**Kick-off: 400 W AC servo motor with holding brake**

A servo-drive company that sells matched drives and motors to machine builders wants us to make its 400 W motor under contract. It goes on vertical axes and robot joints, which must not drop when the power fails. Plan for 30,000 a year. It is a middle-priced product: cost matters, but a returned motor stops a customer's line.

- **Output:** 1.27 N·m continuous at 3000 rpm, 4.5 N·m peak, 6000 rpm top speed. The existing drive gives 200 to 230 V, 2.5 A rated and 9.1 A peak.
- **Heat:** rated load in 40 °C air on a 250 mm square plate, within insulation class F.
- **Brake:** holds rated torque without power; releases on 24 V, even hot and 10 % low.
- **Feedback:** 23 bits a turn. The turn count survives power loss without a battery, in stray fields up to 5 mT.
- **Shaft loads:** 245 N radially at the middle of the output end and 88 N axially, with 20,000 h of bearing life at 3000 rpm.
- **Sealing:** IP67 with plugs fitted, except at the shaft.
- **Mounting:** 60 mm square flange; pilot 50 h7, 3 mm high; four 4.5 mm holes on a 70 mm circle, their M4 screws driven from behind. Shaft end 14 h6, reaching 30 mm, key 5 x 5 x 20, M5 end thread 12 mm deep.
- **Plugs:** the drive's three existing plugs fit on top, held by M1.6 screws: power (four poles, earth making first), brake (two) and encoder (five).
- **Room:** motors stand side by side at 62 mm pitch. At most 150 mm behind the mounting face, 10 mm above the 60 mm square for sockets, and 2.2 kg.

We are a small-motor manufacturer. Our final line works on an upright nest with press and screwdriver above it, so the main assemblies must go in from one end. Our lamination dies have at most two stations.

The designer's answer:

**What the ratings ask for**

1.27 N·m at 3000 rpm is 1.27 × 314 = 399 W, so the ratings agree. The 62 mm pitch leaves hardly any width beyond the flange, and the M4 screws need the four corners. That makes the body a 60 mm square with corner channels, round a core of about 57 mm. Torque has to come from length, and the brake and encoder must fit behind the motor within 150 mm.

The radial load sets the bearings. It acts 15 mm in front of the face, 21.5 mm ahead of the front bearing's middle, and the bearings are 101 mm apart. The front one carries 245 × 122.5 / 101 = 297 N and the rear one 52 N.

**Getting copper into a 57 mm core**

I choose 12 teeth and 10 poles of surface magnets. The cogging repeats every 6°, so two magnet rows turned 3° apart cancel its main part. Eight poles would cog only 24 times a turn, and harder.

A one-piece core wound by needle needs a free lane in every slot. Here a slot is about 61 mm² and 8.3 mm deep, so a 2 mm lane would waste over a quarter of it. I split the core instead. A star of teeth, closed at the bore by 0.5 mm bridges, takes pre-wound bobbins from outside, and a ring is then pressed over it. The bridges leak some flux, and I accept that for the full slots. Each coil has 46 turns of 0.56 mm wire.

The stack is 100 sheets of 0.5 mm M400-50A. Interlocking dimples would need another die station, so baking varnish bonds the sheets. With a 34.5 mm bore and a rotor 33.5 mm across, the air gap is 0.5 mm. I estimate 1.28 N·m warm at 2.5 A and 4.7 N·m at 9.1 A. At that constant the motor generates about 186 V between lines at 6000 rpm, so torque must fall toward top speed.

A magnet weighs 4.1 g and pulls outward with 0.0041 × 628² × 0.015 = 24 N at 6000 rpm. Ten in a row put about 39 N of tension into the glass-fibre wrap, or 11 MPa over 24.5 × 0.15 mm.

**Where the heat goes**

Four coils of 0.39 Ω make a phase. Warm, they lose about 3 × 2.5² × 1.56 × 1.43 = 42 W. A metal can round the core would leave 1.5 mm a side and would still need potting and a sealed socket. I mould the body round the wound core in thermoset (glass-filled polyester, listed as bakelite), which pots the coils, holds the power socket and forms the frame in one shot. The flange's whole rear face bears, through heat-conducting paste, on about 1.45 mm of resin over the end turns. I estimate 130 °C in the winding at rated load.

Resin insulates the core from the flange, so earth needs its own path: a longer contact, the coil board, a pin in the core, and a post with its own screw to the brake housing.

**Frame and bearings**

Flange and brake housing are die-cast A380 with turned seats; at this volume the dies pay. Four M3 tie screws, 102.5 mm long, clamp flange, stator and housing. At 1.5 kN each, friction of 0.1 at 25 mm radius carries 15 N·m, against the 4.5 N·m peak. One 2 mm dowel at each joint sets the angle.

A 6002 sits in the flange and a 6001 in the housing. I clamp the rear one and let the front one float on a 40 N wave washer. Fixed at the front, the difference in growth between shaft and body, some 0.08 mm over 101 mm, would go into the encoder's gap. The rear bearing takes at most 88 + 40 = 128 N axially. Life comes to about 37,000 h in front (5.6 kN rating) and more behind.

The C45 shaft sees 245 × 21.5 = 5270 N·mm at the front bearing, or 16 MPa in its 15 mm journal. Tripled for a sharp shoulder, that is 48 MPa, against some 250 MPa in alternating bending.

**A brake that fails closed**

Springs close it and 24 V opens it. A permanent-magnet brake is shorter, but it opens only within a band of current, which a hot coil on a low supply can miss.

Six springs press with 127 N on a lined disc between armature and fixed plate. Two faces at 19.35 mm mean radius hold 127 × 2 × 0.01935 × 0.28 = 1.38 N·m at a poor friction of 0.28, and 1.7 N·m at 0.35. With one face the springs would need 254 N, and the magnet, hot and at 21.6 V, pulls an estimated 195 N.

The gap is 0.2 mm, too fine for stacked tolerances, so three ground spacers are picked from graded lengths. They also guide the armature. The yoke and the toothed hub are sintered; armature, disc and plate are blanked, the armature and plate then ground.

**Reading 23 bits next to a brake**

A magnet read on the axis gives one wave a turn, and all 23 bits would come from interpolation. A glass disc with 1024 lines gives ten of them, leaving 13. Finer lines don't help: 4096 lines at 12 mm radius are 0.018 mm apart, and their shadow in 850 nm light blurs within 0.018² / 0.00085 = 0.4 mm, which is the disc's gap to a photo chip 1 mm high under the board (not drawn).

That gap is built up from the rear bearing. A steel plate clamps the bearing and carries the encoder's moulded base, and its seat is held to 0.03 mm from the bearing's face. A small magnet on the shaft fires a Wiegand wire, whose pulse powers the turn counter, so no battery or gear train is needed. A drawn steel cup keeps stray fields out.

**Sockets, leads and seals**

O-rings close the flange, stator, housing and cover joints and the brake socket. The power socket is moulded in and the encoder socket bonded. The tie screws run outside the seals. The brake's two leads leave through a slot in the yoke with a turn of slack. Five encoder leads loop over the board to a keyed plug, so the cover can be held off while it is unplugged.

**Building it upright**

The rotor gets its front bearing and brake hub. The housing, with the brake held open, is lowered over it, and the rear bearing is pressed on while the shaft stands on an anvil, so no bearing carries press force. Flange, washer and stator go in the nest, then the rotor hanging in its housing, then the tie screws, bearing plate, encoder and cover. Four screws open the encoder for service. The brake has no adjustment.

**Check against the brief**

- Rated and peak torque: to be tested. 1.28 N·m is hardly any margin: iron loss and bearing drag can take more than 0.01 N·m, and 4.7 N·m allows nothing for saturation. Both must be worked out first; a shortfall needs a longer stack, from the length the brake also wants.
- 6000 rpm: wrap stress is low, 11 MPa where glass banding stands hundreds; torque there to be tested. Cold magnets lift the 186 V to about 200 V, the lowest supply, so I must ask the buyer whether the drive can weaken the field.
- Class F: to be tested; estimated rise 90 K of 105 K. The bobbins are heat-stabilised PA66, since plain PA6 would grow brittle at the winding's 130 °C.
- Brake hold: not shown. It needs a friction of 0.26, and at 0.28 only 8 % is left for the springs' scatter. Lining and springs must be measured; if they fall short, stronger springs go in with the longer magnet. Hub and guides leave about 1° of backlash.
- Brake release: missed with a worn brake; with a new one, to be tested. By estimate it fails once wear opens the gap beyond 0.28 mm, so frequent emergency stops will use it up. Before release the yoke and coil must be longer, within the 16.5 mm of length still free, so that the magnet also lifts the armature over a worn gap. A wear test must first show how wide that gets and how many stops it allows; the length follows from that, and the price is weight.
- 23 bits: ten come from the lines; the other 13 hang on a photo chip still to be chosen for its interpolation. Accuracy to be tested after mapping.
- Turn count and 5 mT: to be tested. The Wiegand wire needs 8 to 10 mT. A plastic-bonded magnet of 0.5 T would give it about 10 and leave nothing against stray field that gets past the cup, so the magnet is a sintered one of 1.17 T: 10 × 1.17 / 0.5 = 23 mT, and about 21 when hot. Even if the cup kept nothing out, 21 - 5 = 16 mT would be left. The test must also show that the pulse stays clean in the stronger field.
- Shaft loads and bearing life: met by calculation; grease life in the heat to be tested.
- IP67: to be tested.
- Flange and screw access: met; 7 mm screw heads clear the channels by 0.9 mm.
- Shaft end: open; of the shaft's 30 mm, the first 25.5 mm are 14 mm thick and the rest is 15 mm. Unless the buyer agrees, the step must move behind the mounting face.
- Plugs: to be tested with the drive's own; the earth blade stands 1 mm higher than the others.
- Width: met, 60.2 mm over the labels.
- Length: met, 133.5 mm. Sockets: met, 6.8 mm above the square.
- Mass: 1.9 kg as drawn; to be weighed again with the longer brake. Yoke, coil, housing and shaft add about 16 g per millimetre, so all 16.5 mm would bring it to 2.16 kg of the 2.2 kg allowed.
- Assembly from one end: met for the main assemblies; key, labels and harness plug go in from the side.
- Two-station dies: met; holes first, then the outline.
- Cost: not costed.

The longer brake isn't in the model yet: it still has the short yoke and coil.

design.py (build123d, millimetres) builds the pieces and their assembly, and ends with product, the parts list, where each made piece names the folder of its shop programs. Its other words: bodies: what moves as one, the first standing still; joins: how the copies of a body hold; joints: a tree, each at 0 in the pose drawn; after: joints that move first; stops: copies that meet at the end of a range; springs: their two ends; cables: drawn only; order: each copy with the way it comes from, and how far; show: about six seconds of the product at work; stands: false if it is held, hung or bolted down; mounted: what a wall, door or bench holds; yearly: how many are made in a year; spec: the ratings, loads, sizes and flows of such a product; drives: what moves each axis; tools: tool points with their payload; tolerances: datums, sizes and fits that matter, by piece. Part 1 of 2:

FILE: design.py
"""400 W AC servo motor, 60 mm frame, with 24 V holding brake and batteryless 23-bit encoder."""
from functools import cache
from math import cos, radians, sin, tan

from build123d import *


# Motor coordinates: Z runs rearward along the shaft from the mounting face, Y is up, angles count from +X.
# The casings and the shaft have their origin in the mounting face; a size named ..._AT or ..._END is a station on Z.

# Frame
FRAME, CHANNEL, CHANNEL_R, EDGE_R = 60, 20, 5.5, 2  # the corner channels clear the M4 mounting screws
FLANGE_END, BODY_END, HOUSING_END, BASE_END, LENGTH = 8.5, 73, 105.5, 113, 133.5
STOCK = 0.4  # left for the lathe on castings and on the moulded stator
CORE_DRAFT, CAST_R, MOULD_PLAY = 3, 0.8, 0.12
SPIGOT_D, SPIGOT_L, SPIGOT_PLAY, SPIGOT_LAND, LEAD_IN = 54, 3, 0.04, 0.9, 0.3  # the joints of the frame
FRAME_SEAL, COVER_SEAL = (52, 1), (51, 1.5)  # O-rings: bore and cord, squeezed by about 20 %
BODY_SPIGOT = (BODY_END, SPIGOT_L, SPIGOT_PLAY, 52.4, 1.3)  # shoulder, length, play, and its groove's root and width
TIE_XY, TIE_L, TIE_RELIEF_R, TIE_RELIEF_L = (-26.7, 16.7), 102.5, 3.2, 3.3
TIE_TAP, TIE_SHANK, TIE_THREAD = 6.3, 2.7, 12
DOWEL_XY, DOWEL_D, DOWEL_L, DOWEL_HOLE, DOWEL_PLAY = (-26, -16), 2, 6, 3.3, 0.25  # m6 in H7 and shut in; clocks flange and housing to the stator
CLEAR_M3, CLEAR_M25, CLEAR_M2, CLEAR_M16, SINK_M25, SINK_M16 = 3.4, 2.9, 2.2, 1.8, 5.6, 3.2
HEADS = {("ISO4762", 3): (5.5, 3, 2.5), ("ISO4762", 2.5): (4.5, 2.5, 2), ("ISO7380", 3): (5.7, 1.65, 2),  # diameter, height, key
         ("ISO10642", 2.5): (5.6, 1.55, 1.5), ("ISO7045", 2): (4, 1.6, 2.1), ("ISO7046", 1.6): (SINK_M16, 0.8, 1.6)}

# Front flange: pilot 50 h7 x 3 and four holes of 4.5 on a 70 circle, the standard face of 60 mm servo motors
PILOT_D, PILOT_PLAY, PILOT_L, MOUNT_PCD, MOUNT_D = 50, 0.01, 3, 70, 4.5
EAR_T, EAR_R, FLANGE_DRAFT = 6, 4, 1.5
POCKET_R, POCKET_W, SPOKE_W = 21, 2.8, 7.6
POCKET_DEPTH = 8
MOUTH_D, MOUTH_L, THROAT_D = 22, 1.2, 18
# The flange's whole rear face bears on the potted end turns and takes their heat; the bearing's boss pilots the stator by its bore
BOSS_END, FACE_GROOVE = 11, (26.75, 1.5, 0.8)  # the O-ring's groove: mean radius, width, depth

# Bearings: bore, outside, width, outside of the inner ring
FRONT_BEARING, REAR_BEARING = (15, 32, 9, 20.4), (12, 28, 8, 17.1)
BALL_R, RACE_OUT = 2.3, 1.6
SEAT_PLAY, JOURNAL_FIT = 0.01, 0.005  # H7 seats, k5 journals
WASHER_AT, FRONT_BEARING_AT, REAR_BEARING_AT = 0.5, 2, 103.5
WASHER_D, WASHER_W, WASHER_T, WASHER_SET = 31.4, 2.5, 0.4, 0.7  # drawn free: WASHER_SET higher than it sits, where it gives 40 N
REAR_FACE = REAR_BEARING_AT + REAR_BEARING[2]
CLAMP_RECESS, CLAMP_GAP = 1.5, 0.2  # the bearing stands proud of the housing: its plate is centred on it, and clamps it
CLAMP_AT = REAR_FACE - CLAMP_RECESS
HOUSING_FACE = CLAMP_AT - CLAMP_GAP

# Stator core: 12 teeth, a star in a ring
TEETH, TOOTH_ANGLE, TOOTH_W = 12, 25, 4.2
CORE_D, RING_BORE, BORE_D, BRIDGE = 57, 52.2, 34.5, 0.5
SHEET, SHEETS, STACK_AT = 0.5, 100, 14
STACK = SHEET * SHEETS
STACK_END = STACK_AT + STACK
STAR_FIT, TOOTH_SEAT, TOOTH_SEAT_PLAY, RING_NOTCH_D, RING_NOTCH_DEPTH = 0.03, 0.4, 0.06, 3, 0.6
# Bobbins and coils: 46 turns in six layers, four coils to a phase. Warm, they give 1.28 Nm at 2.5 A and 4.7 Nm at 9.1 A;
# at rated load on a 250 mm plate they rise by 90 K of the 105 K that class F allows
BOBBIN_WALL, BOBBIN_PLAY, BOBBIN_END_PLAY, BOBBIN_END, BOBBIN_IN, BOBBIN_OUT, BOBBIN_W = 0.45, 0.1, 0.2, 4.2, 17.75, 25.3, 12.4
COIL_GAP, COIL_BUILD, WIRE_D, COIL_OHMS = 0.2, 3.4, 0.56, 0.39
PIN_SQ, PIN_L, PIN_R, PIN_SPREAD, POST_W, POST_H = 0.64, 6.5, 26.05, 4, 1.8, 2.8
# Coil board: it stands off the coils on a boss of each bobbin, and the resin fills the gap
BOARD_T, COIL_BOARD_BORE, BOARD_EAR, STAND_OFF, STAND_OFF_T = 1.6, 37, 12, 1.2, 1.3
COIL_BOARD_AT = STACK_END + BOBBIN_END + STAND_OFF
PINS_END = COIL_BOARD_AT + BOARD_T + 0.7
PIN_HOLE, TAIL_HOLE = 1.2, 1.2
# Earth: a pin joins the board to the core, and a post on the board takes a screw of its own from the brake housing
EARTH_ANGLE, EARTH_PIN_R, EARTH_PIN_D, EARTH_PIN_L, EARTH_PIN_FIT, EARTH_LOBE_R = 70, 27.3, 1, 12, 0.07, 1.7
EARTH_POST_R, EARTH_POST_AF, EARTH_POST_L, EARTH_POST_NECK, EARTH_POST_TAP, EARTH_POST_HOLE = 22.4, 4, 4.8, (3.4, 1.8), 5.4, 3.6
EARTH_POST_FLANGE = (6, 1)  # it lies on the board, under the resin, and takes the screw's pull off the solder
EARTH_POST_END = COIL_BOARD_AT + BOARD_T + EARTH_POST_L  # short of the spigot's end, so that the lathe passes over it
EARTH_WAY, EARTH_WASHER = 3.2, (4.8, 2.7, 0.5)

# Stator body, its pad and the power socket
BODY_DRAFT = 0.5
SLEEVE_END, SLEEVE_BORE = BOSS_END + STOCK, 33  # the resin inside the bobbins, as moulded; it is bored for the flange's boss
PAD_AT, PAD_SEAM, PAD_TOP, PAD_W = 52.3, 31.2, 32.5, 26  # above the seam the pad is the socket's own flange
PAD_X = PAD_W / 2 - CHANNEL
PAD_LEDGE, PAD_END = 0.3, 72.5
INSERT_AT, INSERT_GRID = 63, (19.6, 14)
INSERT_D, INSERT_L, INSERT_TAP, INSERT_BOSS_D = 2.6, 3.2, 2.5, 4.6
POWER_W, POWER_L, POWER_H = 13.8, 13, 4.2
POWER_FOOT, SADDLE_W = 4, 8.5
POWER_AT = 61.5
POWER_PITCH, POWER_ROWS, CAVITY, POWER_KEYWAY = 3, 6.8, (2.2, 4, 4.7), (3, 1.2)
CONTACT_T, BLADE_W, BLADE_TOP, TAIL_Y, TAIL_W, EARTH_KEY = 0.6, 2.6, 35.2, 29.75, 0.8, 0.6
EARTH_BLADE_TOP = BLADE_TOP + 1  # the earth makes first and breaks last

# Shaft end: 14 h6 x 30 with an M5 end thread and a key 5 x 5 x 20 to DIN 6885 A; a hub stops on the square step, clear of the pilot
SHAFT_D, SHAFT_REACH, SHAFT_CHAMFER, STEP_AT, STEP_EDGE = 14, 30, 0.6, -4.5, 0.1
END_TAP, END_DRILL, END_SINK = 12, 15, 7
KEY_W, KEY_L, KEYWAY_W, KEYWAY_DEPTH, KEY_AT, KEY_ANGLE = 5, 20, 4.97, 3, -17, -40  # keyway P9
# Rest of the shaft
COLLAR_D, CORE_SEAT_D, NECK_D, HUB_SEAT_D, TAIL_D, STUB_D, SHAFT_END = 20, 17, 16.5, 15, 14, 8, 116
KNURL_FIT, STUB_FIT = 0.04, 0.01  # the seats of the core and the brake hub are knurled; the encoder's hub is a light press
STUB_TAP, STUB_DRILL, STUB_SINK = 7.5, 9.5, 4
# Rotor: 10 poles in two rows staggered by 3 degrees
POLES, STAGGER, ROTOR_APOTHEM, MAGNET_W, MAGNET_L, MAGNET_R, ROTOR_D = 10, 3, 13.7, 8.2, 24.5, 16.6, 33.5
MAGNET_PLAY, MAGNET_EDGE, RIB_R, JIG_HOLE_D, JIG_HOLE_R = 0.05, 0.2, 14.8, 2, 11
BALANCE_D, BALANCE_T = 31, 2  # the rotor's inertia is 0.53 kg cm2; the holes drilled in the rings to balance it are left out

# Brake, from its rear wall forward. The springs press with 127 N, and hold 1.37 Nm from a friction of 0.28 on (1.7 Nm at the usual 0.35).
# Hot and 10 % under voltage, the coil pulls 195 N over the new gap, and still lifts the armature once that has worn to 0.28
YOKE_D, YOKE_BORE, YOKE_L, YOKE_END = 52, 15.2, 16.7, 102
YOKE_AT = YOKE_END - YOKE_L
WINDOW = (13.5, 20.2, 12.7)  # inner radius, outer radius, depth
BRAKE_GAP, ARMATURE_T, DISC_T, LINING_T, BRAKE_PLATE_T = 0.2, 2.9, 1, 1.2, 2.4
ARMATURE_AT = YOKE_AT - BRAKE_GAP - ARMATURE_T
DISC_AT = ARMATURE_AT - LINING_T - DISC_T
BRAKE_PLATE_END = DISC_AT - LINING_T
BRAKE_PLATE_AT, SPACER_L = BRAKE_PLATE_END - BRAKE_PLATE_T, YOKE_AT - BRAKE_PLATE_END
ARMATURE_D, BRAKE_PLATE_D, BRAKE_PLATE_BORE, DISC_D, LINING_BORE = 51.2, 53.4, 30, 41.4, 36
SPLINE_TEETH, SPLINE_ROOT, SPLINE_TIP, SPLINE_W, SPLINE_PLAY = 12, 20, 23, 2.6, 0.06  # with the guides' play, 1 degree of backlash
HUB_AT, HUB_L, HUB_LEAD = 74.7, 7, 0.5  # it ends short of the armature
BRAKE_ANGLE, SPACER_R, SPACER_D, SPACER_BORE, GUIDE_PLAY = 20, 23.4, 4.5, 2.6, 0.06
SPACER_TAP, YOKE_SCREW_R, YOKE_TAP = 5.9, 22.4, 4.8
SPRINGS, SPRING_ANGLE, SPRING_R, SPRING_POCKET = 6, 50, 23.15, (3.5, 11)
SPRING_D, SPRING_WIRE, SPRING_COILS, SPRING_FREE = 3.2, 0.6, 14, 15.15  # 21 N each as fitted
SPRING_FITTED = SPRING_POCKET[1] + BRAKE_GAP
SPOOL_L, SPOOL_R, POTTING_BELOW, LEAD_SLOT_W, BRAKE_LEAD_D, BRAKE_LOOP_Y = 12.4, 19.8, 0.1, 3.8, 0.8, 23.1
SPOOL_WALL, SPOOL_PLAY, SPOOL_DRAFT = 0.55, 0.05, (0.12, 0.25)  # the draft of its bore, and of each flank
SPOOL_TAB_W, SPOOL_TAB_END = 3, 22  # in the yoke's lead slot
SPOOL_AT = YOKE_AT + WINDOW[2] - SPOOL_L

# Brake housing
HOUSING_DRAFT = 0.9
YOKE_PLAY, SHOULDER_D, HOUSING_MOUTH_END = 0.2, 24, BRAKE_PLATE_END + 0.5
HOUSING_CORE = (16.5, 24.7, 106.3)  # inner and outer radius and floor of the cored ring
SCREW_SEAT, SCREW_SEAT_D = 106, 5  # spot faces in that floor
COVER_SPIGOT = (HOUSING_END, HOUSING_FACE - HOUSING_END, 0.1, 51.7, 2)
CLAMP_ANGLE, CLAMP_R, CLAMP_BOSS_D, CLAMP_TAP = 100, 17, 6, 4.8
CLAMP_D, CLAMP_BORE, CLAMP_T = 41, 25, 4
# Brake socket: two sunk screws across the corners hold its plate, and the plug's own two screws take the other holes
BRAKE_SOCKET_X, BRAKE_SOCKET_AT, SEAT_Y, SOCKET_SEAT = 2, 93, 29.3, (22, 14.5, 3)
SOCKET_PLATE, SOCKET_PLATE_R, SOCKET_SCREWS = (21, 13.5, 1.2), 2.5, (16, 8.4)
BRAKE_FOOT, BRAKE_SHELL = (13.5, 9.5, 1.2), (10.5, 6.4, 6.3)
PLATE_HOLE, RIM_D, RIM_L, SOCKET_WAY, SOCKET_SEAL = 6.5, 8, 1, 8.5, (11.4, 0.8)
BRAKE_PIN_PITCH, BRAKE_FLOOR = 2.6, 0.6
SOCKET_TAP = 2.4  # blind, since the screws stand outside the seal
SHELL_WALL, PLASTIC_DRAFT, CORE_PIN_DRAFT = 1, 1, 0.6
SIGNAL_D, SIGNAL_L, SIGNAL_OUT, SIGNAL_COLLAR = 0.8, 7.5, 3, (1.3, 0.5)

# Encoder. Its read head is located from the rear bearing: by the plate's recess, the base's pilot and two pegs in the board
ENCODER_AT, ENCODER_SEAT_PLACE = CLAMP_AT + CLAMP_T, 0.03  # the base's seat, and how closely it is held from the bearing
ENCODER_HUB_D, HUB_FLANGE, CODE_AT, CODE_D, CODE_BORE, CODE_T = 15.7, (18, 1), 120.4, 29, 16, 1
COUNT_MAGNET, COUNT_MAGNET_PLAY = (14, 1.5), 0.05  # a solid disc: over 20 mT at the Wiegand wire's middle, cold or hot
ENCODER_HUB_END = CODE_AT + CODE_T + HUB_FLANGE[1]
HUB_SCREW_AT, HUB_SCREW_SINK = 117.6, 6
ENCODER_D, ENCODER_BORE, ENCODER_BASE_T, ENCODER_BOARD_AT, ENCODER_FLAT = 40, 17.2, 1.5, 122.8, 16.5
ENCODER_ANGLE, ENCODER_POST_R, ENCODER_POST_D = 40, 17.3, 4.4
CRUSH_RIBS, CRUSH_RIB_R, CRUSH = 6, 0.4, 0.04  # on the base's pilot; they take up the moulding's scatter
PEG_ANGLES, PEG_D, PEG_PLAY, PEG_FLATS, PEG_L, PEG_POST_D = (130, 340), 1.5, 0.03, 1.1, 1.4, 2.8
GUARD = (15.1, 16.4, 0.2)  # the wall round the disc: inner and outer radius, and its gap under the board
LED_ANGLE, TRACK_R, LED_AT, LED_D, LED_L = 220, 12, 115.8, 4.7, 4
LED_LEAD_D, LED_LEAD_PITCH, LED_LEAD_R, LED_LEAD_DROP, LED_HOLE = 0.45, 2.54, 18.2, 0.7, 0.8
BOARD_TOP = ENCODER_BOARD_AT + BOARD_T
COUNT_COIL, HEADER, HEADER_Y, PLUG, PLUG_OUT = (15, 5, 4.2), (7, 4.3, 2.9), 9, (6, 5, 2), 2
PLUG_BACK_H, HARNESS_D, HARNESS_BEND, HARNESS_LOOP = 2.8, 0.6, 1.9, 6
SHIELD_AT, SHIELD_D, SHIELD_T, SHIELD_END, SHIELD_RIM_D, SHIELD_R = CLAMP_AT, 43.2, 0.8, 131.3, 53, 2
SHIELD_WINDOW = (9, 114.5, 127.5)  # width, from, to

# Encoder cover and its socket
CAP_D, CAP_R = 47.2, 3.5
CAP_WALL, CAP_FOOT_R = 1.5, 0.8
SHUT_OFF = 3  # the lean of the reliefs' walls, along which the mould's halves shut on each other
WEB_AT = SHIELD_AT + SHIELD_T
BLOCK_W, BLOCK_NECK_W, BLOCK_TOP, BLOCK_EARS_AT, BLOCK_END, SCOOP_AT = 17, 11, 27.5, 119.5, 127.5, 111.8
COVER_XY, COVER_SINK, COVER_TAP = (25.7, 15.7), (6, BASE_END - WEB_AT - CAP_WALL), 7.2  # a full wall lies between the screws' seats and the sealed room
ENCODER_SOCKET_AT, ENCODER_SHELL = 120.3, (7.4, 9.6, 4)
ENCODER_INSERT = (6.1, 123.5)  # in each ear of the block, for the plug's screws
ENCODER_STUB, ENCODER_FLOOR, SIGNAL_PITCH = (5.6, 7.8, 1.6), 0.6, 2.2

# Labels
LABEL, LABEL_R, LABEL_AT = (33, 15, 0.1), 1.5, 40.7
RATING_LABEL, RATING_AT = (36, 26, 0.1), 32

# Places that repeat
QUARTERS, THIRDS = (0, 90, 180, 270), (0, 120, 240)
MIN, MAX = (Align.CENTER, Align.CENTER, Align.MIN), (Align.CENTER, Align.CENTER, Align.MAX)


def polar(r, angle):
    return r * cos(radians(angle)), r * sin(radians(angle))


def four_fold(x, y):
    return [(x, y), (-y, x), (-x, -y), (y, -x)]


def three_fold(r, angle):
    return [polar(r, angle + a) for a in THIRDS]


TIES, COVER_SCREWS = four_fold(*TIE_XY), four_fold(*COVER_XY)
MOUNTS = four_fold(*polar(MOUNT_PCD / 2, 45))
TOOTH_ANGLES = [TOOTH_ANGLE + k * 360 / TEETH for k in range(TEETH)]
COIL_PINS = [[(Rot(0, 0, a) * Pos(PIN_R, side * PIN_SPREAD / 2)).position for side in (-1, 1)] for a in TOOTH_ANGLES]
CONTACT_XS = [PAD_X + k * POWER_PITCH for k in (-1.5, -0.5, 0.5, 1.5)]  # U, V, W, earth
INSERTS = [(i * INSERT_GRID[0] / 2, POWER_AT - INSERT_AT + j * INSERT_GRID[1] / 2) for i in (-1, 1) for j in (-1, 1)]  # in the power socket
ENCODER_INSERTS = [(side * ENCODER_INSERT[0], ENCODER_SOCKET_AT - ENCODER_INSERT[1]) for side in (-1, 1)]  # from the encoder socket
EARTH_PIN, EARTH_POST = polar(EARTH_PIN_R, EARTH_ANGLE), polar(EARTH_POST_R, EARTH_ANGLE)
SPACERS, YOKE_SCREWS = three_fold(SPACER_R, BRAKE_ANGLE), three_fold(YOKE_SCREW_R, BRAKE_ANGLE)
SPRING_PLACES = [polar(SPRING_R, SPRING_ANGLE + k * 360 / SPRINGS) for k in range(SPRINGS)]
CLAMP_SCREWS, ENCODER_POSTS = three_fold(CLAMP_R, CLAMP_ANGLE), three_fold(ENCODER_POST_R, ENCODER_ANGLE)
PEGS = [polar(ENCODER_POST_R, a) for a in PEG_ANGLES]
PLATE_HOLES = [(i * SOCKET_SCREWS[0] / 2, j * SOCKET_SCREWS[1] / 2) for i in (-1, 1) for j in (-1, 1)]
PLATE_SCREWS = [(x, y) for x, y in PLATE_HOLES if x * y < 0]
BRAKE_PINS = [(side * BRAKE_PIN_PITCH / 2, 0) for side in (-1, 1)]
ENCODER_PINS = [((-1) ** k * SIGNAL_PITCH / 2, (k - 2) * SIGNAL_PITCH / 2) for k in range(5)]  # 5 V, 0 V, A, B, screen
LED_PINS = [(Rot(0, 0, LED_ANGLE) * Pos(LED_LEAD_R, side * LED_LEAD_PITCH / 2)).position for side in (-1, 1)]


def across(z):
    """The plane across the axis at station z."""
    return Plane.XY.offset(z)


def on_top(x, y, z):
    """A place on the socket side of the motor: its own z points up, its y to the front."""
    return Location(Plane(origin=(x, y, z), x_dir=(1, 0, 0), z_dir=(0, 1, 0)))


def lean(depth, angle):
    return depth * tan(radians(angle))


# Sketches that several pieces share
def half_section(points, radius=0, rounded=()):
    """A section to revolve about Z, from (radius, z) points; the corners listed by number are rounded."""
    with BuildSketch(Plane.XZ) as section:
        Polygon(*points, align=None)
        if rounded:
            fillet([v for v in section.vertices() if any((Vector(v) - Vector(points[k])).length < 1e-6 for k in rounded)], radius)
    return section.sketch


def frame_outline(inset=0, pad=False):
    """The square of the body with its four corner channels, and the power socket's pad if asked for; inset is what draft takes off."""
    half, channel = FRAME / 2 - inset, CHANNEL - inset
    with BuildSketch() as outline:
        Rectangle(2 * half, 2 * channel)
        Rectangle(2 * channel, 2 * half)
        if pad:
            with Locations((PAD_X, 0)):
                Rectangle(PAD_W - 2 * inset, PAD_SEAM, align=(Align.CENTER, Align.MIN))
        fillet([v for v in outline.vertices() if abs(abs(v.X) - channel) + abs(abs(v.Y) - channel) < 1e-6], CHANNEL_R + inset)
        fillet([v for v in outline.vertices() if min(abs(v.X), abs(v.Y)) > channel - 1e-6 and abs(max(abs(v.X), abs(v.Y)) - half) < 1e-6], EDGE_R - inset)
    return outline.sketch


def frame_length(wide_at, narrow_at, angle, pad=False):
    """A length of the frame's section, drafted from one station to another."""
    with BuildPart() as length:
        for z in (wide_at, narrow_at):
            with BuildSketch(across(z)):
                add(frame_outline(lean(abs(z - wide_at), angle), pad))
        loft(ruled=True)
    return length.part


def spigot_points(spigot):
    """A spigot's outline from its shoulder rearward: land, O-ring groove, land, lead-in."""
    shoulder, length, play, root_d, width = spigot
    r, groove, end = (SPIGOT_D - play) / 2, groove_at(spigot), shoulder + length
    return [(r, shoulder), (r, groove), (root_d / 2, groove), (root_d / 2, groove + width), (r, groove + width), (r, end - LEAD_IN), (r - LEAD_IN, end)]


def groove_at(spigot):
    shoulder, length, *_, width = spigot
    return shoulder + length - SPIGOT_LAND - width


def cast_boss(d, root, top):
    """A pilot or spigot as cast: with stock, draft and a radius at its root."""
    r, sunk = d / 2 + STOCK, root + (root - top) / 4
    foot = r + lean(abs(top - root), CORE_DRAFT)
    with BuildPart() as boss:
        revolve(half_section([(0, sunk), (foot + 1, sunk), (foot + 1, root), (foot, root), (r, top), (0, top)], CAST_R, (3,)), Axis.Z)
    return boss.part


def cored_ring(inner, outer, floor, top):
    """The section of a drafted ring pocket that opens rearward."""
    slope = lean(top - floor, CORE_DRAFT)
    return half_section([(inner, top), (inner + slope, floor), (outer - slope, floor), (outer, top)], CAST_R, (1, 2))


def tie_reliefs():
    """Room for the tie screws' heads, open to the side and to the channel."""
    with BuildSketch() as reliefs:
        for a in QUARTERS:
            with Locations(Rot(0, 0, a) * Pos(TIE_XY[0] + TIE_RELIEF_R, TIE_XY[1] - TIE_RELIEF_R)):
                RectangleRounded(4 * TIE_RELIEF_R, 4 * TIE_RELIEF_R, TIE_RELIEF_R, align=(Align.MAX, Align.MIN))
    return reliefs.sketch


def spline_outline(play):
    """The brake hub's teeth, larger all round by play."""
    with BuildSketch() as spline:
        with PolarLocations(0, SPLINE_TEETH):
            Rectangle(SPLINE_TIP / 2 + play, SPLINE_W + 2 * play, align=(Align.MIN, Align.CENTER))
        Circle(SPLINE_ROOT / 2 + play)
        fillet(spline.vertices(), 0.4)
    return spline.sketch


def rim_notch(radius, width):
    """A round-ended notch along +X, whose end is centred at radius."""
    with BuildSketch() as notch:
        with Locations((radius + width, 0)):
            SlotCenterToCenter(2 * width, width)
    return notch.sketch


# Frame pieces
@cache
def flange_casting():
    top, seat_r = BOSS_END + STOCK, FRONT_BEARING[1] / 2 - STOCK
    with BuildPart() as casting:
        with BuildSketch(across(-STOCK)):
            RectangleRounded(FRAME, FRAME, EAR_R)
        extrude(amount=EAR_T + STOCK, taper=FLANGE_DRAFT)
        add(frame_length(-STOCK, FLANGE_END + STOCK, FLANGE_DRAFT))
        add(cast_boss(PILOT_D, -STOCK, -PILOT_L))
        add(cast_boss(BORE_D, FLANGE_END + STOCK, top))
        # four arc pockets between diagonal spokes
        with BuildSketch(across(-PILOT_L)) as pockets:
            Circle(POCKET_R + POCKET_W)
            Circle(POCKET_R, mode=Mode.SUBTRACT)
            for a in (45, 135):
                Rectangle(FRAME, SPOKE_W, rotation=a, mode=Mode.SUBTRACT)
            fillet(pockets.vertices(), 1)
        extrude(amount=POCKET_DEPTH, taper=CORE_DRAFT, mode=Mode.SUBTRACT)
        fillet([edge for face in casting.faces().filter_by(Plane.XY).filter_by_position(Axis.Z, 1, POCKET_DEPTH - PILOT_L + 0.1) for edge in face.edges()], 0.5)
        # cored bearing seat and shaft hole
        revolve(half_section([(0, -PILOT_L), (THROAT_D / 2 - 1.5 * STOCK, -PILOT_L), (THROAT_D / 2 - STOCK / 2, WASHER_AT + STOCK),
                              (seat_r - STOCK, WASHER_AT + STOCK), (seat_r + STOCK / 2, top), (0, top)], CAST_R, (3,)), Axis.Z, mode=Mode.SUBTRACT)
    return casting.part


def make_front_flange():
    seat_r, pilot_r, boss_r = (FRONT_BEARING[1] + SEAT_PLAY) / 2, (PILOT_D - PILOT_PLAY) / 2, (BORE_D - SPIGOT_PLAY) / 2
    groove_r, groove_w, groove_depth = FACE_GROOVE
    with BuildPart() as flange:
        add(flange_casting())
        # turned all round: mounting face, pilot, shaft mouth, bearing seat, boss, rear face
        revolve(half_section([(FRAME, 0), (pilot_r, 0), (pilot_r, LEAD_IN - PILOT_L), (pilot_r - LEAD_IN, -PILOT_L), (MOUTH_D / 2, -PILOT_L),
                              (MOUTH_D / 2, MOUTH_L - PILOT_L), (THROAT_D / 2, MOUTH_L - PILOT_L), (THROAT_D / 2, WASHER_AT), (seat_r, WASHER_AT),
                              (seat_r, BOSS_END - LEAD_IN), (seat_r + LEAD_IN, BOSS_END), (boss_r - LEAD_IN, BOSS_END), (boss_r, BOSS_END - LEAD_IN),
                              (boss_r, FLANGE_END), (FRAME, FLANGE_END)]), Axis.Z, mode=Mode.INTERSECT)
        with BuildSketch(across(FLANGE_END)):
            Circle(groove_r + groove_w / 2)
            Circle(groove_r - groove_w / 2, mode=Mode.SUBTRACT)
        extrude(amount=-groove_depth, mode=Mode.SUBTRACT)
        with Locations(across(FLANGE_END)):
            with Locations(*MOUNTS):
                Hole(MOUNT_D / 2, FLANGE_END)
            with Locations(*TIES):
                Hole(3 / 2, TIE_TAP)
            with Locations(DOWEL_XY):
                Hole(DOWEL_D / 2, DOWEL_HOLE)
    return flange.part


@cache
def power_shell():
    """The power socket's outside: shell, flange, bosses for the inserts, and a foot whose saddle sits on the core.
    The foot stops short of the coil board, so that the resin pots the pads. Origin in the pad's top."""
    flange_t, front, rear = PAD_TOP - PAD_SEAM, POWER_AT - PAD_AT - PAD_LEDGE, POWER_AT - PAD_END
    with BuildPart() as shell:
        with BuildSketch():
            RectangleRounded(POWER_W, POWER_L, 1)
        extrude(amount=-POWER_FOOT)
        with BuildSketch(), Locations((POWER_W / 2, 0)):
            RectangleRounded(SADDLE_W, POWER_L, 1, align=(Align.MAX, Align.CENTER))
        extrude(amount=-2 * POWER_FOOT)
        with Locations((-PAD_X, 0, -PAD_TOP)):
            Cylinder(CORE_D / 2, 2 * POWER_L, rotation=(90, 0, 0), mode=Mode.SUBTRACT)
        with BuildSketch(across(-flange_t)), Locations((0, (front + rear) / 2)):
            RectangleRounded(PAD_W - 2 * PAD_LEDGE, front - rear, 0.5)
        extrude(amount=flange_t, taper=PLASTIC_DRAFT)
        with Locations(*INSERTS):
            Cylinder(INSERT_BOSS_D / 2, INSERT_L, align=MAX)
        with BuildSketch():
            RectangleRounded(POWER_W, POWER_L, 1)
        extrude(amount=POWER_H, taper=PLASTIC_DRAFT)
    return shell.part


def ring_outline():
    """Four notches behind teeth key the core in the resin against the motor's torque; a lobe makes up for the earth pin's hole."""
    with BuildSketch() as outline:
        Circle(CORE_D / 2)
        with Locations(EARTH_PIN):
            Circle(EARTH_LOBE_R)
        with PolarLocations((CORE_D + RING_NOTCH_D) / 2 - RING_NOTCH_DEPTH, 4, TOOTH_ANGLES[1]):
            Circle(RING_NOTCH_D / 2, mode=Mode.SUBTRACT)
        fillet([v for v in outline.vertices() if abs(v.Y) > 1e-6], 0.5)
    return outline.sketch


@cache
def core_room():
    """What the wound core with its board, pins, earth post and socket takes up in the mould.
    The resin that runs on between the coils isn't drawn"""
    front, rear = STACK_AT - BOBBIN_END, STACK_END + BOBBIN_END
    with BuildPart() as room:
        with Locations(across(front)):
            Cylinder(RING_BORE / 2, BOBBIN_END, align=MIN)
            Cylinder(BOBBIN_IN, SLEEVE_END - front, align=MIN, mode=Mode.SUBTRACT)
        with BuildSketch(across(STACK_AT)):
            add(ring_outline())
        extrude(amount=rear - STACK_AT)
        with BuildSketch(across(rear)), PolarLocations(0, TEETH, TOOTH_ANGLE):
            add(stand_off_outline())
        extrude(amount=STAND_OFF)
        with BuildSketch(across(COIL_BOARD_AT)):
            add(coil_board_outline())
        extrude(amount=BOARD_T)
        with Locations(on_top(PAD_X, PAD_TOP, POWER_AT)):
            add(power_shell())
        with BuildSketch(across(POWER_AT + POWER_L / 2)), Locations(*[(x, TAIL_Y) for x in CONTACT_XS]):
            Rectangle(CONTACT_T, TAIL_W)
        extrude(amount=PINS_END - POWER_AT - POWER_L / 2)
        with BuildSketch(across(rear)):
            for a in TOOTH_ANGLES:
                with Locations(Rot(0, 0, a) * Pos(PIN_R, 0)), GridLocations(0, PIN_SPREAD, 1, 2):
                    Rectangle(PIN_SQ, PIN_SQ)
            with Locations(EARTH_PIN):
                Circle(EARTH_PIN_D / 2)
        extrude(amount=PINS_END - rear)
        with Locations(Pos(*EARTH_POST, EARTH_POST_END)):
            add(earth_post_outside())
    return room.part


@cache
def body_moulding():
    front, end, sleeve_r, cap_r = FLANGE_END - STOCK, BODY_END + SPIGOT_L + STOCK, SLEEVE_BORE / 2, COIL_BOARD_BORE / 2
    with BuildPart() as moulding:
        # drafted both ways from the parting at the pad's front edge
        add(frame_length(PAD_AT, front, BODY_DRAFT))
        add(frame_length(PAD_AT, BODY_END + STOCK, BODY_DRAFT, pad=True))
        with BuildSketch(across(BODY_END)):
            Circle(SPIGOT_D / 2 + STOCK)
        extrude(amount=end - BODY_END, taper=PLASTIC_DRAFT)
        # the mandrels' room at both ends
        revolve(half_section([(0, front), (sleeve_r + 0.1, front), (sleeve_r, STACK_AT), (cap_r, STACK_AT), (cap_r, COIL_BOARD_AT + BOARD_T), (cap_r + 0.3, end), (0, end)]),
                Axis.Z, mode=Mode.SUBTRACT)
        # the mould's pin that holds the earth post and shuts its thread
        with BuildSketch(across(EARTH_POST_END)), Locations(EARTH_POST):
            Circle(SCREW_SEAT_D / 2)
        extrude(amount=end - EARTH_POST_END, taper=-CORE_DRAFT, mode=Mode.SUBTRACT)
        add(core_room(), mode=Mode.SUBTRACT)
    return moulding.part


def make_stator_body():
    with BuildPart() as body:
        add(body_moulding())
        # both ends are turned
        revolve(half_section([(FRAME, FLANGE_END), (BORE_D / 2 + LEAD_IN, FLANGE_END), (BORE_D / 2, FLANGE_END + LEAD_IN), (BORE_D / 2, BODY_END + SPIGOT_L),
                              *spigot_points(BODY_SPIGOT)[::-1], (FRAME, BODY_END)]), Axis.Z, mode=Mode.INTERSECT)
        with Locations(across(BODY_END)), Locations(*TIES):
            Hole(CLEAR_M3 / 2, BODY_END - FLANGE_END)
        with Locations(across(FLANGE_END), across(BODY_END)), Locations(DOWEL_XY):
            Cylinder((DOWEL_D + DOWEL_PLAY) / 2, 2 * DOWEL_HOLE, mode=Mode.SUBTRACT)
    return body.part


@cache
def housing_casting():
    inner, outer, floor = HOUSING_CORE
    front, top = BODY_END - STOCK, HOUSING_FACE + STOCK
    room_r, seat_r = (YOKE_D + YOKE_PLAY) / 2 - STOCK / 2, REAR_BEARING[1] / 2 - STOCK / 2
    with BuildPart() as casting:
        add(frame_length(front, HOUSING_END + STOCK, HOUSING_DRAFT))
        add(cast_boss(SPIGOT_D, HOUSING_END + STOCK, top))
        revolve(cored_ring(inner, outer, floor, top), Axis.Z, mode=Mode.SUBTRACT)
        with BuildSketch(across(floor)), Locations(*CLAMP_SCREWS):
            Circle(CLAMP_BOSS_D / 2)
        extrude(amount=top - floor, taper=CORE_DRAFT)
        # the brake's room from the front, the bearing seat from the rear
        revolve(half_section([(0, front), (SPIGOT_D / 2 - STOCK / 2, front), (SPIGOT_D / 2 - STOCK, HOUSING_MOUTH_END - STOCK), (room_r, HOUSING_MOUTH_END - STOCK),
                              (room_r - 1.5 * STOCK, YOKE_END - STOCK), (SHOULDER_D / 2 - 1.5 * STOCK, YOKE_END - STOCK), (SHOULDER_D / 2 - STOCK, REAR_BEARING_AT + STOCK),
                              (seat_r - 1.5 * STOCK, REAR_BEARING_AT + STOCK), (seat_r, top), (0, top)], CAST_R, (4, 7)), Axis.Z, mode=Mode.SUBTRACT)
    return casting.part


def make_brake_housing():
    mouth_r, mouth_end, room_r, seat_r = SPIGOT_D / 2, HOUSING_MOUTH_END, (YOKE_D + YOKE_PLAY) / 2, (REAR_BEARING[1] + SEAT_PLAY) / 2
    with BuildPart() as housing:
        add(housing_casting())
        # turned all round: mouth, brake room, bearing seat, spigot
        revolve(half_section([(FRAME, BODY_END), (mouth_r + LEAD_IN, BODY_END), (mouth_r, BODY_END + LEAD_IN), (mouth_r, mouth_end), (room_r + LEAD_IN, mouth_end),
                              (room_r, mouth_end + LEAD_IN), (room_r, YOKE_END), (SHOULDER_D / 2, YOKE_END), (SHOULDER_D / 2, REAR_BEARING_AT), (seat_r, REAR_BEARING_AT),
                              (seat_r, HOUSING_FACE - LEAD_IN), (seat_r + LEAD_IN, HOUSING_FACE), *spigot_points(COVER_SPIGOT)[::-1],
                              (FRAME, HOUSING_END)]), Axis.Z, mode=Mode.INTERSECT)
        with Locations(across(HOUSING_END)):
            with Locations(*TIES):
                Hole(CLEAR_M3 / 2, HOUSING_END - BODY_END)
            with Locations(*COVER_SCREWS):
                Hole(3 / 2, COVER_TAP)
        with Locations(-across(BODY_END)), Locations((DOWEL_XY[0], -DOWEL_XY[1])):
            Hole(DOWEL_D / 2, DOWEL_HOLE)
        with Locations(across(HOUSING_FACE)), Locations(*CLAMP_SCREWS):
            Hole(2.5 / 2, CLAMP_TAP)
        with Locations(across(HOUSING_FACE)), Locations(*YOKE_SCREWS, EARTH_POST):
            CounterBoreHole(CLEAR_M25 / 2, SCREW_SEAT_D / 2, HOUSING_FACE - SCREW_SEAT, HOUSING_FACE - YOKE_END)
        # seat of the brake socket
        with BuildSketch(on_top(BRAKE_SOCKET_X, SEAT_Y, BRAKE_SOCKET_AT)):
            RectangleRounded(*SOCKET_SEAT)
        extrude(amount=1, mode=Mode.SUBTRACT)
        with Locations(on_top(BRAKE_SOCKET_X, SEAT_Y, BRAKE_SOCKET_AT)):
            CounterBoreHole(SOCKET_WAY / 2, SOCKET_SEAL[0] / 2, SOCKET_SEAL[1], 7)
            with Locations(*PLATE_HOLES):
                Hole(1.6 / 2, SOCKET_TAP)
    return housing.part


def cover_room():
    """The cover's inside: the bore that seals on the spigot, the cap's room, the harness's room under the block, and the reliefs in the lugs."""
    inner_r, roof = CAP_D / 2 - CAP_WALL, LENGTH - CAP_WALL
    with BuildPart() as room:
        revolve(half_section([(0, HOUSING_END), (SPIGOT_D / 2 + LEAD_IN, HOUSING_END), (SPIGOT_D / 2 + 0.05, HOUSING_END + LEAD_IN), (SPIGOT_D / 2, WEB_AT), (inner_r, WEB_AT),
                              (inner_r - lean(roof - WEB_AT, CORE_PIN_DRAFT), roof), (0, roof)], CAP_R - CAP_WALL, (4, 5)), Axis.Z)
        with BuildSketch(across(WEB_AT)), Locations((0, BLOCK_TOP - ENCODER_STUB[2] + 0.1)):
            RectangleRounded(BLOCK_NECK_W - 2 * CAP_WALL, 8, 1, align=(Align.CENTER, Align.MAX))
        extrude(amount=BLOCK_END - CAP_WALL - WEB_AT, taper=CORE_PIN_DRAFT)
        # relief over the tie screws' heads, cored on into the lugs
        with BuildSketch(across(HOUSING_END)):
            add(tie_reliefs())
        extrude(amount=TIE_RELIEF_L, taper=SHUT_OFF)
        with BuildSketch(across(HOUSING_END)), Locations(*four_fold(-COVER_XY[0] - 0.4, COVER_XY[1] + 0.4)):
            Circle(2.1)
        extrude(amount=BASE_END - CAP_WALL - HOUSING_END, taper=PLASTIC_DRAFT)
    return room.part


def socket_window():
    with BuildSketch(on_top(0, BLOCK_TOP - ENCODER_STUB[2] - 1, ENCODER_SOCKET_AT)) as window:
        RectangleRounded(ENCODER_STUB[0] + 2 * MOULD_PLAY, ENCODER_STUB[1] + 2 * MOULD_PLAY, 0.9)
    return window.sketch


def make_encoder_cover():
    block_foot = CAP_D / 2 - CAP_WALL - 3
    with BuildPart() as cover:
        add(frame_length(HOUSING_END, BASE_END, PLASTIC_DRAFT))
        # scoop that clears the encoder plug
        with BuildSketch(across(SCOOP_AT)):
            Polygon((-BLOCK_W / 2 + 2, BLOCK_TOP), (BLOCK_W / 2 - 2, BLOCK_TOP), (BLOCK_W / 2, FRAME / 2 + 1), (-BLOCK_W / 2, FRAME / 2 + 1), align=None)
        extrude(amount=BASE_END - SCOOP_AT, mode=Mode.SUBTRACT)
        # round cap, and the raised block for the socket, whose two ears take the plug's screws
        revolve(half_section([(0, BASE_END), (CAP_D / 2, BASE_END), (CAP_D / 2 - lean(LENGTH - BASE_END, PLASTIC_DRAFT), LENGTH), (0, LENGTH)], CAP_R, (2,)), Axis.Z)
        fillet([edge for edge in cover.edges().filter_by(GeomType.CIRCLE) if abs(edge.radius - CAP_D / 2) < 1e-6], CAP_FOOT_R)
        for width, start in ((BLOCK_NECK_W, SCOOP_AT), (BLOCK_W, BLOCK_EARS_AT)):
            with BuildSketch(on_top(0, block_foot, BLOCK_END)):
                RectangleRounded(width + 0.3, BLOCK_END - start, 1, align=(Align.CENTER, Align.MIN))
            extrude(amount=BLOCK_TOP - block_foot, taper=PLASTIC_DRAFT)
        with Locations(on_top(0, BLOCK_TOP, ENCODER_SOCKET_AT)), Locations(*ENCODER_INSERTS):
            Hole(INSERT_D / 2, INSERT_L)
        add(cover_room(), mode=Mode.SUBTRACT)
        extrude(socket_window(), amount=4, mode=Mode.SUBTRACT)
        with Locations(across(BASE_END)), Locations(*COVER_SCREWS):
            CounterBoreHole(CLEAR_M3 / 2, COVER_SINK[0] / 2, COVER_SINK[1], BASE_END - HOUSING_END)
    return cover.part


def make_label(size=LABEL):
    with BuildPart() as label:
        with BuildSketch():
            RectangleRounded(size[0], size[1], LABEL_R)
        extrude(amount=size[2])
    return label.part


def make_rating_label():
    return make_label(RATING_LABEL)


# Stator
def make_star_lamination():
    with BuildPart() as star:
        with BuildSketch() as sheet:
            with PolarLocations(0, TEETH):
                Rectangle(CORE_D / 2, TOOTH_W, align=(Align.MIN, Align.CENTER))
            Circle(BORE_D / 2 + BRIDGE)
            Circle((RING_BORE + STAR_FIT) / 2 + TOOTH_SEAT, mode=Mode.INTERSECT)
            fillet(sheet.vertices(), 0.25)
            Circle(BORE_D / 2, mode=Mode.SUBTRACT)
        extrude(amount=SHEET)
    return star.part


def ring_bore():
    """Each tooth's end has a seat, which keys the star in the ring."""
    with BuildSketch() as bore:
        with PolarLocations(0, TEETH, TOOTH_ANGLE):
            Rectangle(CORE_D / 2, TOOTH_W + TOOTH_SEAT_PLAY, align=(Align.MIN, Align.CENTER))
        Circle(RING_BORE / 2 + TOOTH_SEAT, mode=Mode.INTERSECT)
        Circle(RING_BORE / 2)
        fillet(bore.vertices(), 0.2)
    return bore.sketch


def make_ring_lamination():
    with BuildPart() as ring:
        with BuildSketch():
            add(ring_outline())
            add(ring_bore(), mode=Mode.SUBTRACT)
            with Locations(EARTH_PIN):
                Circle((EARTH_PIN_D - EARTH_PIN_FIT) / 2, mode=Mode.SUBTRACT)
        extrude(amount=SHEET)
    return ring.part


def over_tooth(radius):
    """The plane across a tooth at that radius, centred on the stack. Bobbin and coil lie along +X, the stack along Z from 0."""
    return Plane.YZ.offset(radius).shift_origin((radius, 0, STACK / 2))


def half_slot(radius):
    """From the middle of a tooth to the middle of its slot."""
    return lean(radius, 180 / TEETH)


SLEEVE = (TOOTH_W + 2 * (BOBBIN_PLAY + BOBBIN_WALL), STACK + 2 * (BOBBIN_END_PLAY + BOBBIN_WALL))


def stand_off_outline():
    """The boss between a bobbin's pins that the coil board lies on."""
    with BuildSketch() as outline, Locations((BOBBIN_OUT - BOBBIN_WALL, 0)):
        Rectangle(STAND_OFF_T, PIN_SPREAD - POST_W, align=(Align.MIN, Align.CENTER))
    return outline.sketch


def make_bobbin():
    with BuildPart() as bobbin:
        with BuildSketch(over_tooth(BOBBIN_IN)):
            RectangleRounded(*SLEEVE, BOBBIN_WALL)
        extrude(amount=BOBBIN_OUT - BOBBIN_IN)
        for radius in (BOBBIN_IN, BOBBIN_OUT - BOBBIN_WALL):
            with BuildSketch(over_tooth(radius)):
                RectangleRounded(min(2 * (half_slot(radius) - COIL_GAP), BOBBIN_W), STACK + 2 * BOBBIN_END, 1)
            extrude(amount=BOBBIN_WALL)
        # a bar for the two terminal pins, and notches that let the wire ends through
        with Locations((BOBBIN_OUT - BOBBIN_WALL, 0, STACK + BOBBIN_END_PLAY)):
            Box(PIN_R + POST_W / 2 - BOBBIN_OUT + BOBBIN_WALL, PIN_SPREAD + POST_W, POST_H - BOBBIN_END_PLAY, align=(Align.MIN, Align.CENTER, Align.MIN))
        with Locations((PIN_R, 0, STACK + POST_H)), GridLocations(0, PIN_SPREAD, 1, 2):
            Box(4, POST_W, BOBBIN_END, align=MIN, mode=Mode.SUBTRACT)
        with BuildSketch(across(STACK + POST_H)):
            add(stand_off_outline())
        extrude(amount=BOBBIN_END + STAND_OFF - POST_H)
        with Locations((PIN_R, 0, PINS_END - STACK_AT)), GridLocations(0, PIN_SPREAD, 1, 2):
            Box(PIN_SQ, PIN_SQ, PIN_L, align=MAX, mode=Mode.SUBTRACT)
        with BuildSketch(over_tooth(BOBBIN_IN)):
            Rectangle(TOOTH_W + 2 * BOBBIN_PLAY, STACK + 2 * BOBBIN_END_PLAY)
        extrude(amount=BOBBIN_OUT - BOBBIN_IN, mode=Mode.SUBTRACT)
    return bobbin.part


def make_coil():
    """Layers of 10, 10, 10, 9, 6 and 1 turns, fuller toward the ring; each wire end is wrapped round its pin."""
    inner, outer, tail = BOBBIN_IN + BOBBIN_WALL, BOBBIN_OUT - BOBBIN_WALL, STACK + POST_H + WIRE_D
    full = (SLEEVE[0] / 2 + COIL_BUILD + COIL_GAP) / half_slot(1)  # from this radius on the slot takes all layers
    with BuildPart() as coil:
        for radius in (inner, full, outer):
            build = min(half_slot(radius) - COIL_GAP - SLEEVE[0] / 2, COIL_BUILD)
            with BuildSketch(over_tooth(radius)):
                RectangleRounded(SLEEVE[0] + 2 * build, SLEEVE[1] + 2 * build, BOBBIN_WALL + build)
        loft(ruled=True)
        with BuildSketch(over_tooth(inner)):
            RectangleRounded(*SLEEVE, BOBBIN_WALL)
        extrude(amount=outer - inner, mode=Mode.SUBTRACT)
        with Locations((PIN_R, 0, tail)), GridLocations(0, PIN_SPREAD, 1, 2):
            Cylinder(WIRE_D / 2, 2.5, rotation=(0, -90, 0), align=MIN)
            Cylinder(PIN_SQ / 2 + WIRE_D, 2 * WIRE_D - 0.1)
            Box(PIN_SQ, PIN_SQ, 2, mode=Mode.SUBTRACT)
    return coil.part


def make_terminal_pin():
    with BuildPart() as pin:
        Box(PIN_SQ, PIN_SQ, PIN_L, align=MAX)
    return pin.part


def coil_board_outline():
    """The ear for the contacts' tails reaches up to the power socket's flange, which lies on its edge; its square corners leave no feather of resin."""
    with BuildSketch() as outline:
        Circle(CORE_D / 2)
        with Locations((PAD_X, PAD_SEAM)):
            Rectangle(BOARD_EAR, BOARD_EAR, align=(Align.CENTER, Align.MAX))
        with Locations(EARTH_PIN):
            Circle(EARTH_LOBE_R)
        fillet([v for v in outline.vertices() if abs(Vector(v).length - CORE_D / 2) < 1e-6 and v.Y > 1], 1)
    return outline.sketch


def make_coil_board():
    with BuildPart() as board:
        with BuildSketch():
            add(coil_board_outline())
            Circle(COIL_BOARD_BORE / 2, mode=Mode.SUBTRACT)
            with Locations(*[pin for pair in COIL_PINS for pin in pair]):
                Circle(PIN_HOLE / 2, mode=Mode.SUBTRACT)
            with Locations(*[(x, TAIL_Y) for x in CONTACT_XS], EARTH_PIN):
                Circle(TAIL_HOLE / 2, mode=Mode.SUBTRACT)
            with Locations(EARTH_POST):
                Circle(EARTH_POST_HOLE / 2, mode=Mode.SUBTRACT)
        extrude(amount=BOARD_T)
    return board.part


def make_power_contact(blade_top=BLADE_TOP):
    """Twin blades on one tail, lying flat: x is rearward from the socket's middle, y is up from the pad."""
    bottom, top, tail_end = TAIL_Y - TAIL_W / 2 - PAD_TOP, blade_top - PAD_TOP, PINS_END - POWER_AT
    near, far = (POWER_ROWS - BLADE_W) / 2, (POWER_ROWS + BLADE_W) / 2
    with BuildPart() as contact:
        with BuildSketch() as flat:
            Polygon((-far, bottom), (tail_end, bottom), (tail_end, bottom + TAIL_W), (far, bottom + TAIL_W), (far, top), (near, top),
                    (near, bottom + 1.6), (-near, bottom + 1.6), (-near, top), (-far, top), align=None)
            fillet([v for v in flat.vertices() if v.X < tail_end - 1], 0.5)
        extrude(amount=CONTACT_T)
    return contact.part


def make_earth_contact():
    return make_power_contact(EARTH_BLADE_TOP)


CONTACT_PLACES = [Location(Plane(origin=(x - PAD_X + CONTACT_T / 2, 0, 0), x_dir=(0, -1, 0), z_dir=(-1, 0, 0))) for x in CONTACT_XS]  # in the socket

def make_power_socket():
    """Origin in the pad's top. The keyway between the rows and the earth cavities' cut corners let the plug in one way only."""
    with BuildPart() as socket:
        add(power_shell())
        with BuildSketch(-across(POWER_H)) as cavities:
            with GridLocations(POWER_PITCH, POWER_ROWS, 4, 2):
                Rectangle(*CAVITY[:2])
            chamfer(cavities.vertices().group_by(Axis.X)[-1], EARTH_KEY)
        extrude(amount=CAVITY[2], taper=PLASTIC_DRAFT, mode=Mode.SUBTRACT)
        with BuildSketch(across(POWER_H)), Locations((POWER_W / 2, 0)):
            Rectangle(2 * POWER_KEYWAY[0], POWER_KEYWAY[1])
        extrude(amount=-POWER_H, taper=PLASTIC_DRAFT, mode=Mode.SUBTRACT)
        with Locations(*INSERTS):
            Hole(INSERT_D / 2, INSERT_L)
        with Locations(*CONTACT_PLACES[:3]):
            add(make_power_contact(), mode=Mode.SUBTRACT)
        with Locations(CONTACT_PLACES[3]):
            add(make_earth_contact(), mode=Mode.SUBTRACT)
    return socket.part


# Rotor
def shaft_steps():
    """Diameter and rear end of each step from the front, and whether it is ground."""
    return [(SHAFT_D - 0.005, STEP_AT, True), (FRONT_BEARING[0] + JOURNAL_FIT, FRONT_BEARING_AT + FRONT_BEARING[2], True), (COLLAR_D, STACK_AT - BALANCE_T, False),
            (CORE_SEAT_D + KNURL_FIT, STACK_END + BALANCE_T + LEAD_IN, False), (NECK_D, HUB_AT, False), (HUB_SEAT_D + KNURL_FIT, HUB_AT + HUB_L, False),
            (TAIL_D, REAR_BEARING_AT, False), (REAR_BEARING[0] + JOURNAL_FIT, REAR_FACE - 0.3, True), (STUB_D + STUB_FIT, SHAFT_END, True)]


def shaft_outline(stock=0):
    """(radius, z) along the shaft, with a lead-in at every step; stock is left on the ground steps."""
    steps = [(d / 2 + stock * ground, z) for d, z, ground in shaft_steps()]
    points = [(steps[0][0] - SHAFT_CHAMFER - stock, -SHAFT_REACH), (steps[0][0], SHAFT_CHAMFER + stock - SHAFT_REACH)]
    for (r, z), (next_r, _) in zip(steps, steps[1:] + [(0, 0)]):
        edge = STEP_EDGE if z == STEP_AT else LEAD_IN if abs(r - next_r) > 2 * LEAD_IN else abs(r - next_r)  # other small steps are all chamfer
        points += [(r, z), (next_r - edge, z), (next_r, z + edge)] if next_r > r else [(r, z - edge), (r - edge, z), (next_r, z)]
    return [point for point, after in zip(points, points[1:]) if (Vector(point) - Vector(after)).length > 1e-6]


def make_shaft():
    with BuildPart() as shaft:
        revolve(half_section([(0, -SHAFT_REACH), *shaft_outline(), (0, SHAFT_END)]), Axis.Z)
        with BuildSketch(Plane.YZ.offset(SHAFT_D / 2 - KEYWAY_DEPTH)), Locations((0, KEY_AT)):
            SlotOverall(KEY_L, KEYWAY_W, rotation=90)
        extrude(amount=KEYWAY_DEPTH, mode=Mode.SUBTRACT)
        with Locations(-across(-SHAFT_REACH)):
            CounterSinkHole(5 / 2, END_SINK / 2, END_TAP, 90)
            Hole(4.2 / 2, END_DRILL)
        with Locations(across(SHAFT_END)):
            CounterSinkHole(3 / 2, STUB_SINK / 2, STUB_TAP, 60)
            Hole(2.5 / 2, STUB_DRILL)
    return shaft.part


def make_key():
    with BuildPart() as key:
        with BuildSketch(Plane.YZ):
            SlotOverall(KEY_L, KEY_W, rotation=90)
        extrude(amount=KEY_W)
        chamfer(key.faces().sort_by(Axis.X)[0].edges() + key.faces().sort_by(Axis.X)[-1].edges(), 0.25)
    return key.part


def make_rotor_lamination():
    """Ribs locate the magnets. The jig holes lie half the stagger off a pole: the rear half of the stack is turned over on the same pins."""
    with BuildPart() as lamination:
        with BuildSketch() as sheet:
            Circle(RIB_R)
            with PolarLocations(ROTOR_APOTHEM, POLES):
                Rectangle(MAGNET_W, MAGNET_W + 2 * MAGNET_PLAY, align=(Align.MIN, Align.CENTER), mode=Mode.SUBTRACT)
            fillet(sheet.vertices(), MAGNET_EDGE)
            with PolarLocations(JIG_HOLE_R, 2, STAGGER / 2):
                Circle(JIG_HOLE_D / 2, mode=Mode.SUBTRACT)
            Circle(CORE_SEAT_D / 2, mode=Mode.SUBTRACT)
        extrude(amount=SHEET)
    return lamination.part


def make_magnet():
    """A bread loaf: flat on the core, thickest in the middle, and shorter than its half of the stack."""
    with BuildPart() as magnet:
        with BuildSketch() as section:
            with Locations((ROTOR_APOTHEM, 0)):
                Rectangle(MAGNET_R, MAGNET_W, align=(Align.MIN, Align.CENTER))
            Circle(MAGNET_R, mode=Mode.INTERSECT)
            chamfer(section.vertices().group_by(Axis.X)[0], MAGNET_EDGE)
        extrude(amount=MAGNET_L / 2, both=True)
    return magnet.part


def make_ring(outside, bore, height):
    with BuildPart() as ring:
        Cylinder(outside / 2, height, align=MIN)
        Hole(bore / 2)
    return ring.part


def make_magnet_wrap():
    return make_ring(ROTOR_D, 2 * MAGNET_R, STACK)


def make_balance_ring():
    return make_ring(BALANCE_D, CORE_SEAT_D, BALANCE_T)


def make_bearing_inner(size):
    with BuildPart() as ring:
        Cylinder(size[3] / 2, size[2], align=MIN)
        Hole(size[0] / 2)
        with Locations(across(size[2] / 2)):
            Torus(size[3] / 2 + RACE_OUT, BALL_R + 0.02, mode=Mode.SUBTRACT)
    return ring.part


def make_bearing_outer(size):
    """With its seals, and its balls as one ring that runs in the inner ring's track"""
    with BuildPart() as ring:
        Cylinder(size[1] / 2, size[2], align=MIN)
        chamfer(ring.edges().filter_by(GeomType.CIRCLE), 0.3)
        Hole(size[3] / 2 + 0.3)
        with Locations(across(size[2] / 2)):
            Torus(size[3] / 2 + RACE_OUT, BALL_R)
    return ring.part


def make_wave_washer():
    """Three waves, about its middle plane."""
    rise = (FRONT_BEARING_AT - WASHER_AT + WASHER_SET - WASHER_T) / 2
    with BuildPart() as washer:
        for third in THIRDS:
            for a in range(third, third + 121, 10):
                with BuildSketch(Plane.XZ.rotated((0, 0, a))), Locations(((WASHER_D - WASHER_W) / 2, rise * cos(radians(3 * a)))):
                    Rectangle(WASHER_W, WASHER_T)
            loft()
    return washer.part


# Brake
def coil_window():
    """The yoke's window, with the slot that lets the leads out."""
    with BuildSketch() as window:
        Circle(WINDOW[1])
        with Locations((BRAKE_SOCKET_X, 0)):
            Rectangle(LEAD_SLOT_W, YOKE_D, align=(Align.CENTER, Align.MIN))
        Circle(WINDOW[0], mode=Mode.SUBTRACT)
    return window.sketch


def yoke_compact(stock=0):
    """As sintered, with stock on the pole face; the lead-in ends in a flat, so that the punch has no feather edge."""
    r, land = YOKE_D / 2, 0.2
    with BuildPart() as compact:
        with BuildSketch(across(-stock)):
            Circle(r)
            Circle(YOKE_BORE / 2, mode=Mode.SUBTRACT)
        extrude(amount=YOKE_L + stock)
        revolve(half_section([(r + 1, YOKE_L - 2 * LEAD_IN), (r - land, YOKE_L - 2 * LEAD_IN), (r - land - 2 * LEAD_IN, YOKE_L), (r + 1, YOKE_L)]), Axis.Z, mode=Mode.SUBTRACT)
        with BuildSketch(across(WINDOW[2])):
            add(coil_window())
        extrude(amount=-YOKE_L, mode=Mode.SUBTRACT)
    return compact.part


def make_brake_yoke():
    """Pole face on z = 0."""
    with BuildPart() as yoke:
        add(yoke_compact())
        with Locations(*SPACERS):
            Cylinder(2.5 / 2, SPACER_TAP, align=MIN, mode=Mode.SUBTRACT)
        with Locations(*SPRING_PLACES):
            Cylinder(SPRING_POCKET[0] / 2, SPRING_POCKET[1], align=MIN, mode=Mode.SUBTRACT)
        with Locations(across(YOKE_L)):
            with Locations(*YOKE_SCREWS):
                Hole(2.5 / 2, YOKE_TAP)
            with Locations(EARTH_POST):
                Hole(CLEAR_M25 / 2)
    return yoke.part


def winding_room():
    """The groove of the brake's spool; its flanks are drafted for the jaws of the mould."""
    hub, flank = WINDOW[0] + SPOOL_PLAY + SPOOL_DRAFT[0] + SPOOL_WALL, SPOOL_WALL + SPOOL_DRAFT[1]
    return [(SPOOL_R, SPOOL_WALL), (hub, flank), (hub, SPOOL_L - flank), (SPOOL_R, SPOOL_L - SPOOL_WALL)]


def make_brake_spool():
    """A tab on the front flange clocks it in the yoke's lead slot; the gate is on the tab's end, which stands free there."""
    bore = WINDOW[0] + SPOOL_PLAY
    with BuildPart() as spool:
        revolve(half_section([(bore, 0), (SPOOL_R, 0), *winding_room(), (SPOOL_R, SPOOL_L), (bore + SPOOL_DRAFT[0], SPOOL_L)]), Axis.Z)
        with BuildSketch() as tab:
            with Locations((BRAKE_SOCKET_X, 0)):
                Rectangle(SPOOL_TAB_W, SPOOL_TAB_END, align=(Align.CENTER, Align.MIN))
            fillet(tab.vertices().group_by(Axis.Y)[-1], 0.5)
            Circle(SPOOL_R, mode=Mode.SUBTRACT)
        extrude(amount=SPOOL_WALL)
    return spool.part


def make_brake_coil():
    with BuildPart() as coil:
        revolve(half_section(winding_room()), Axis.Z)
    return coil.part
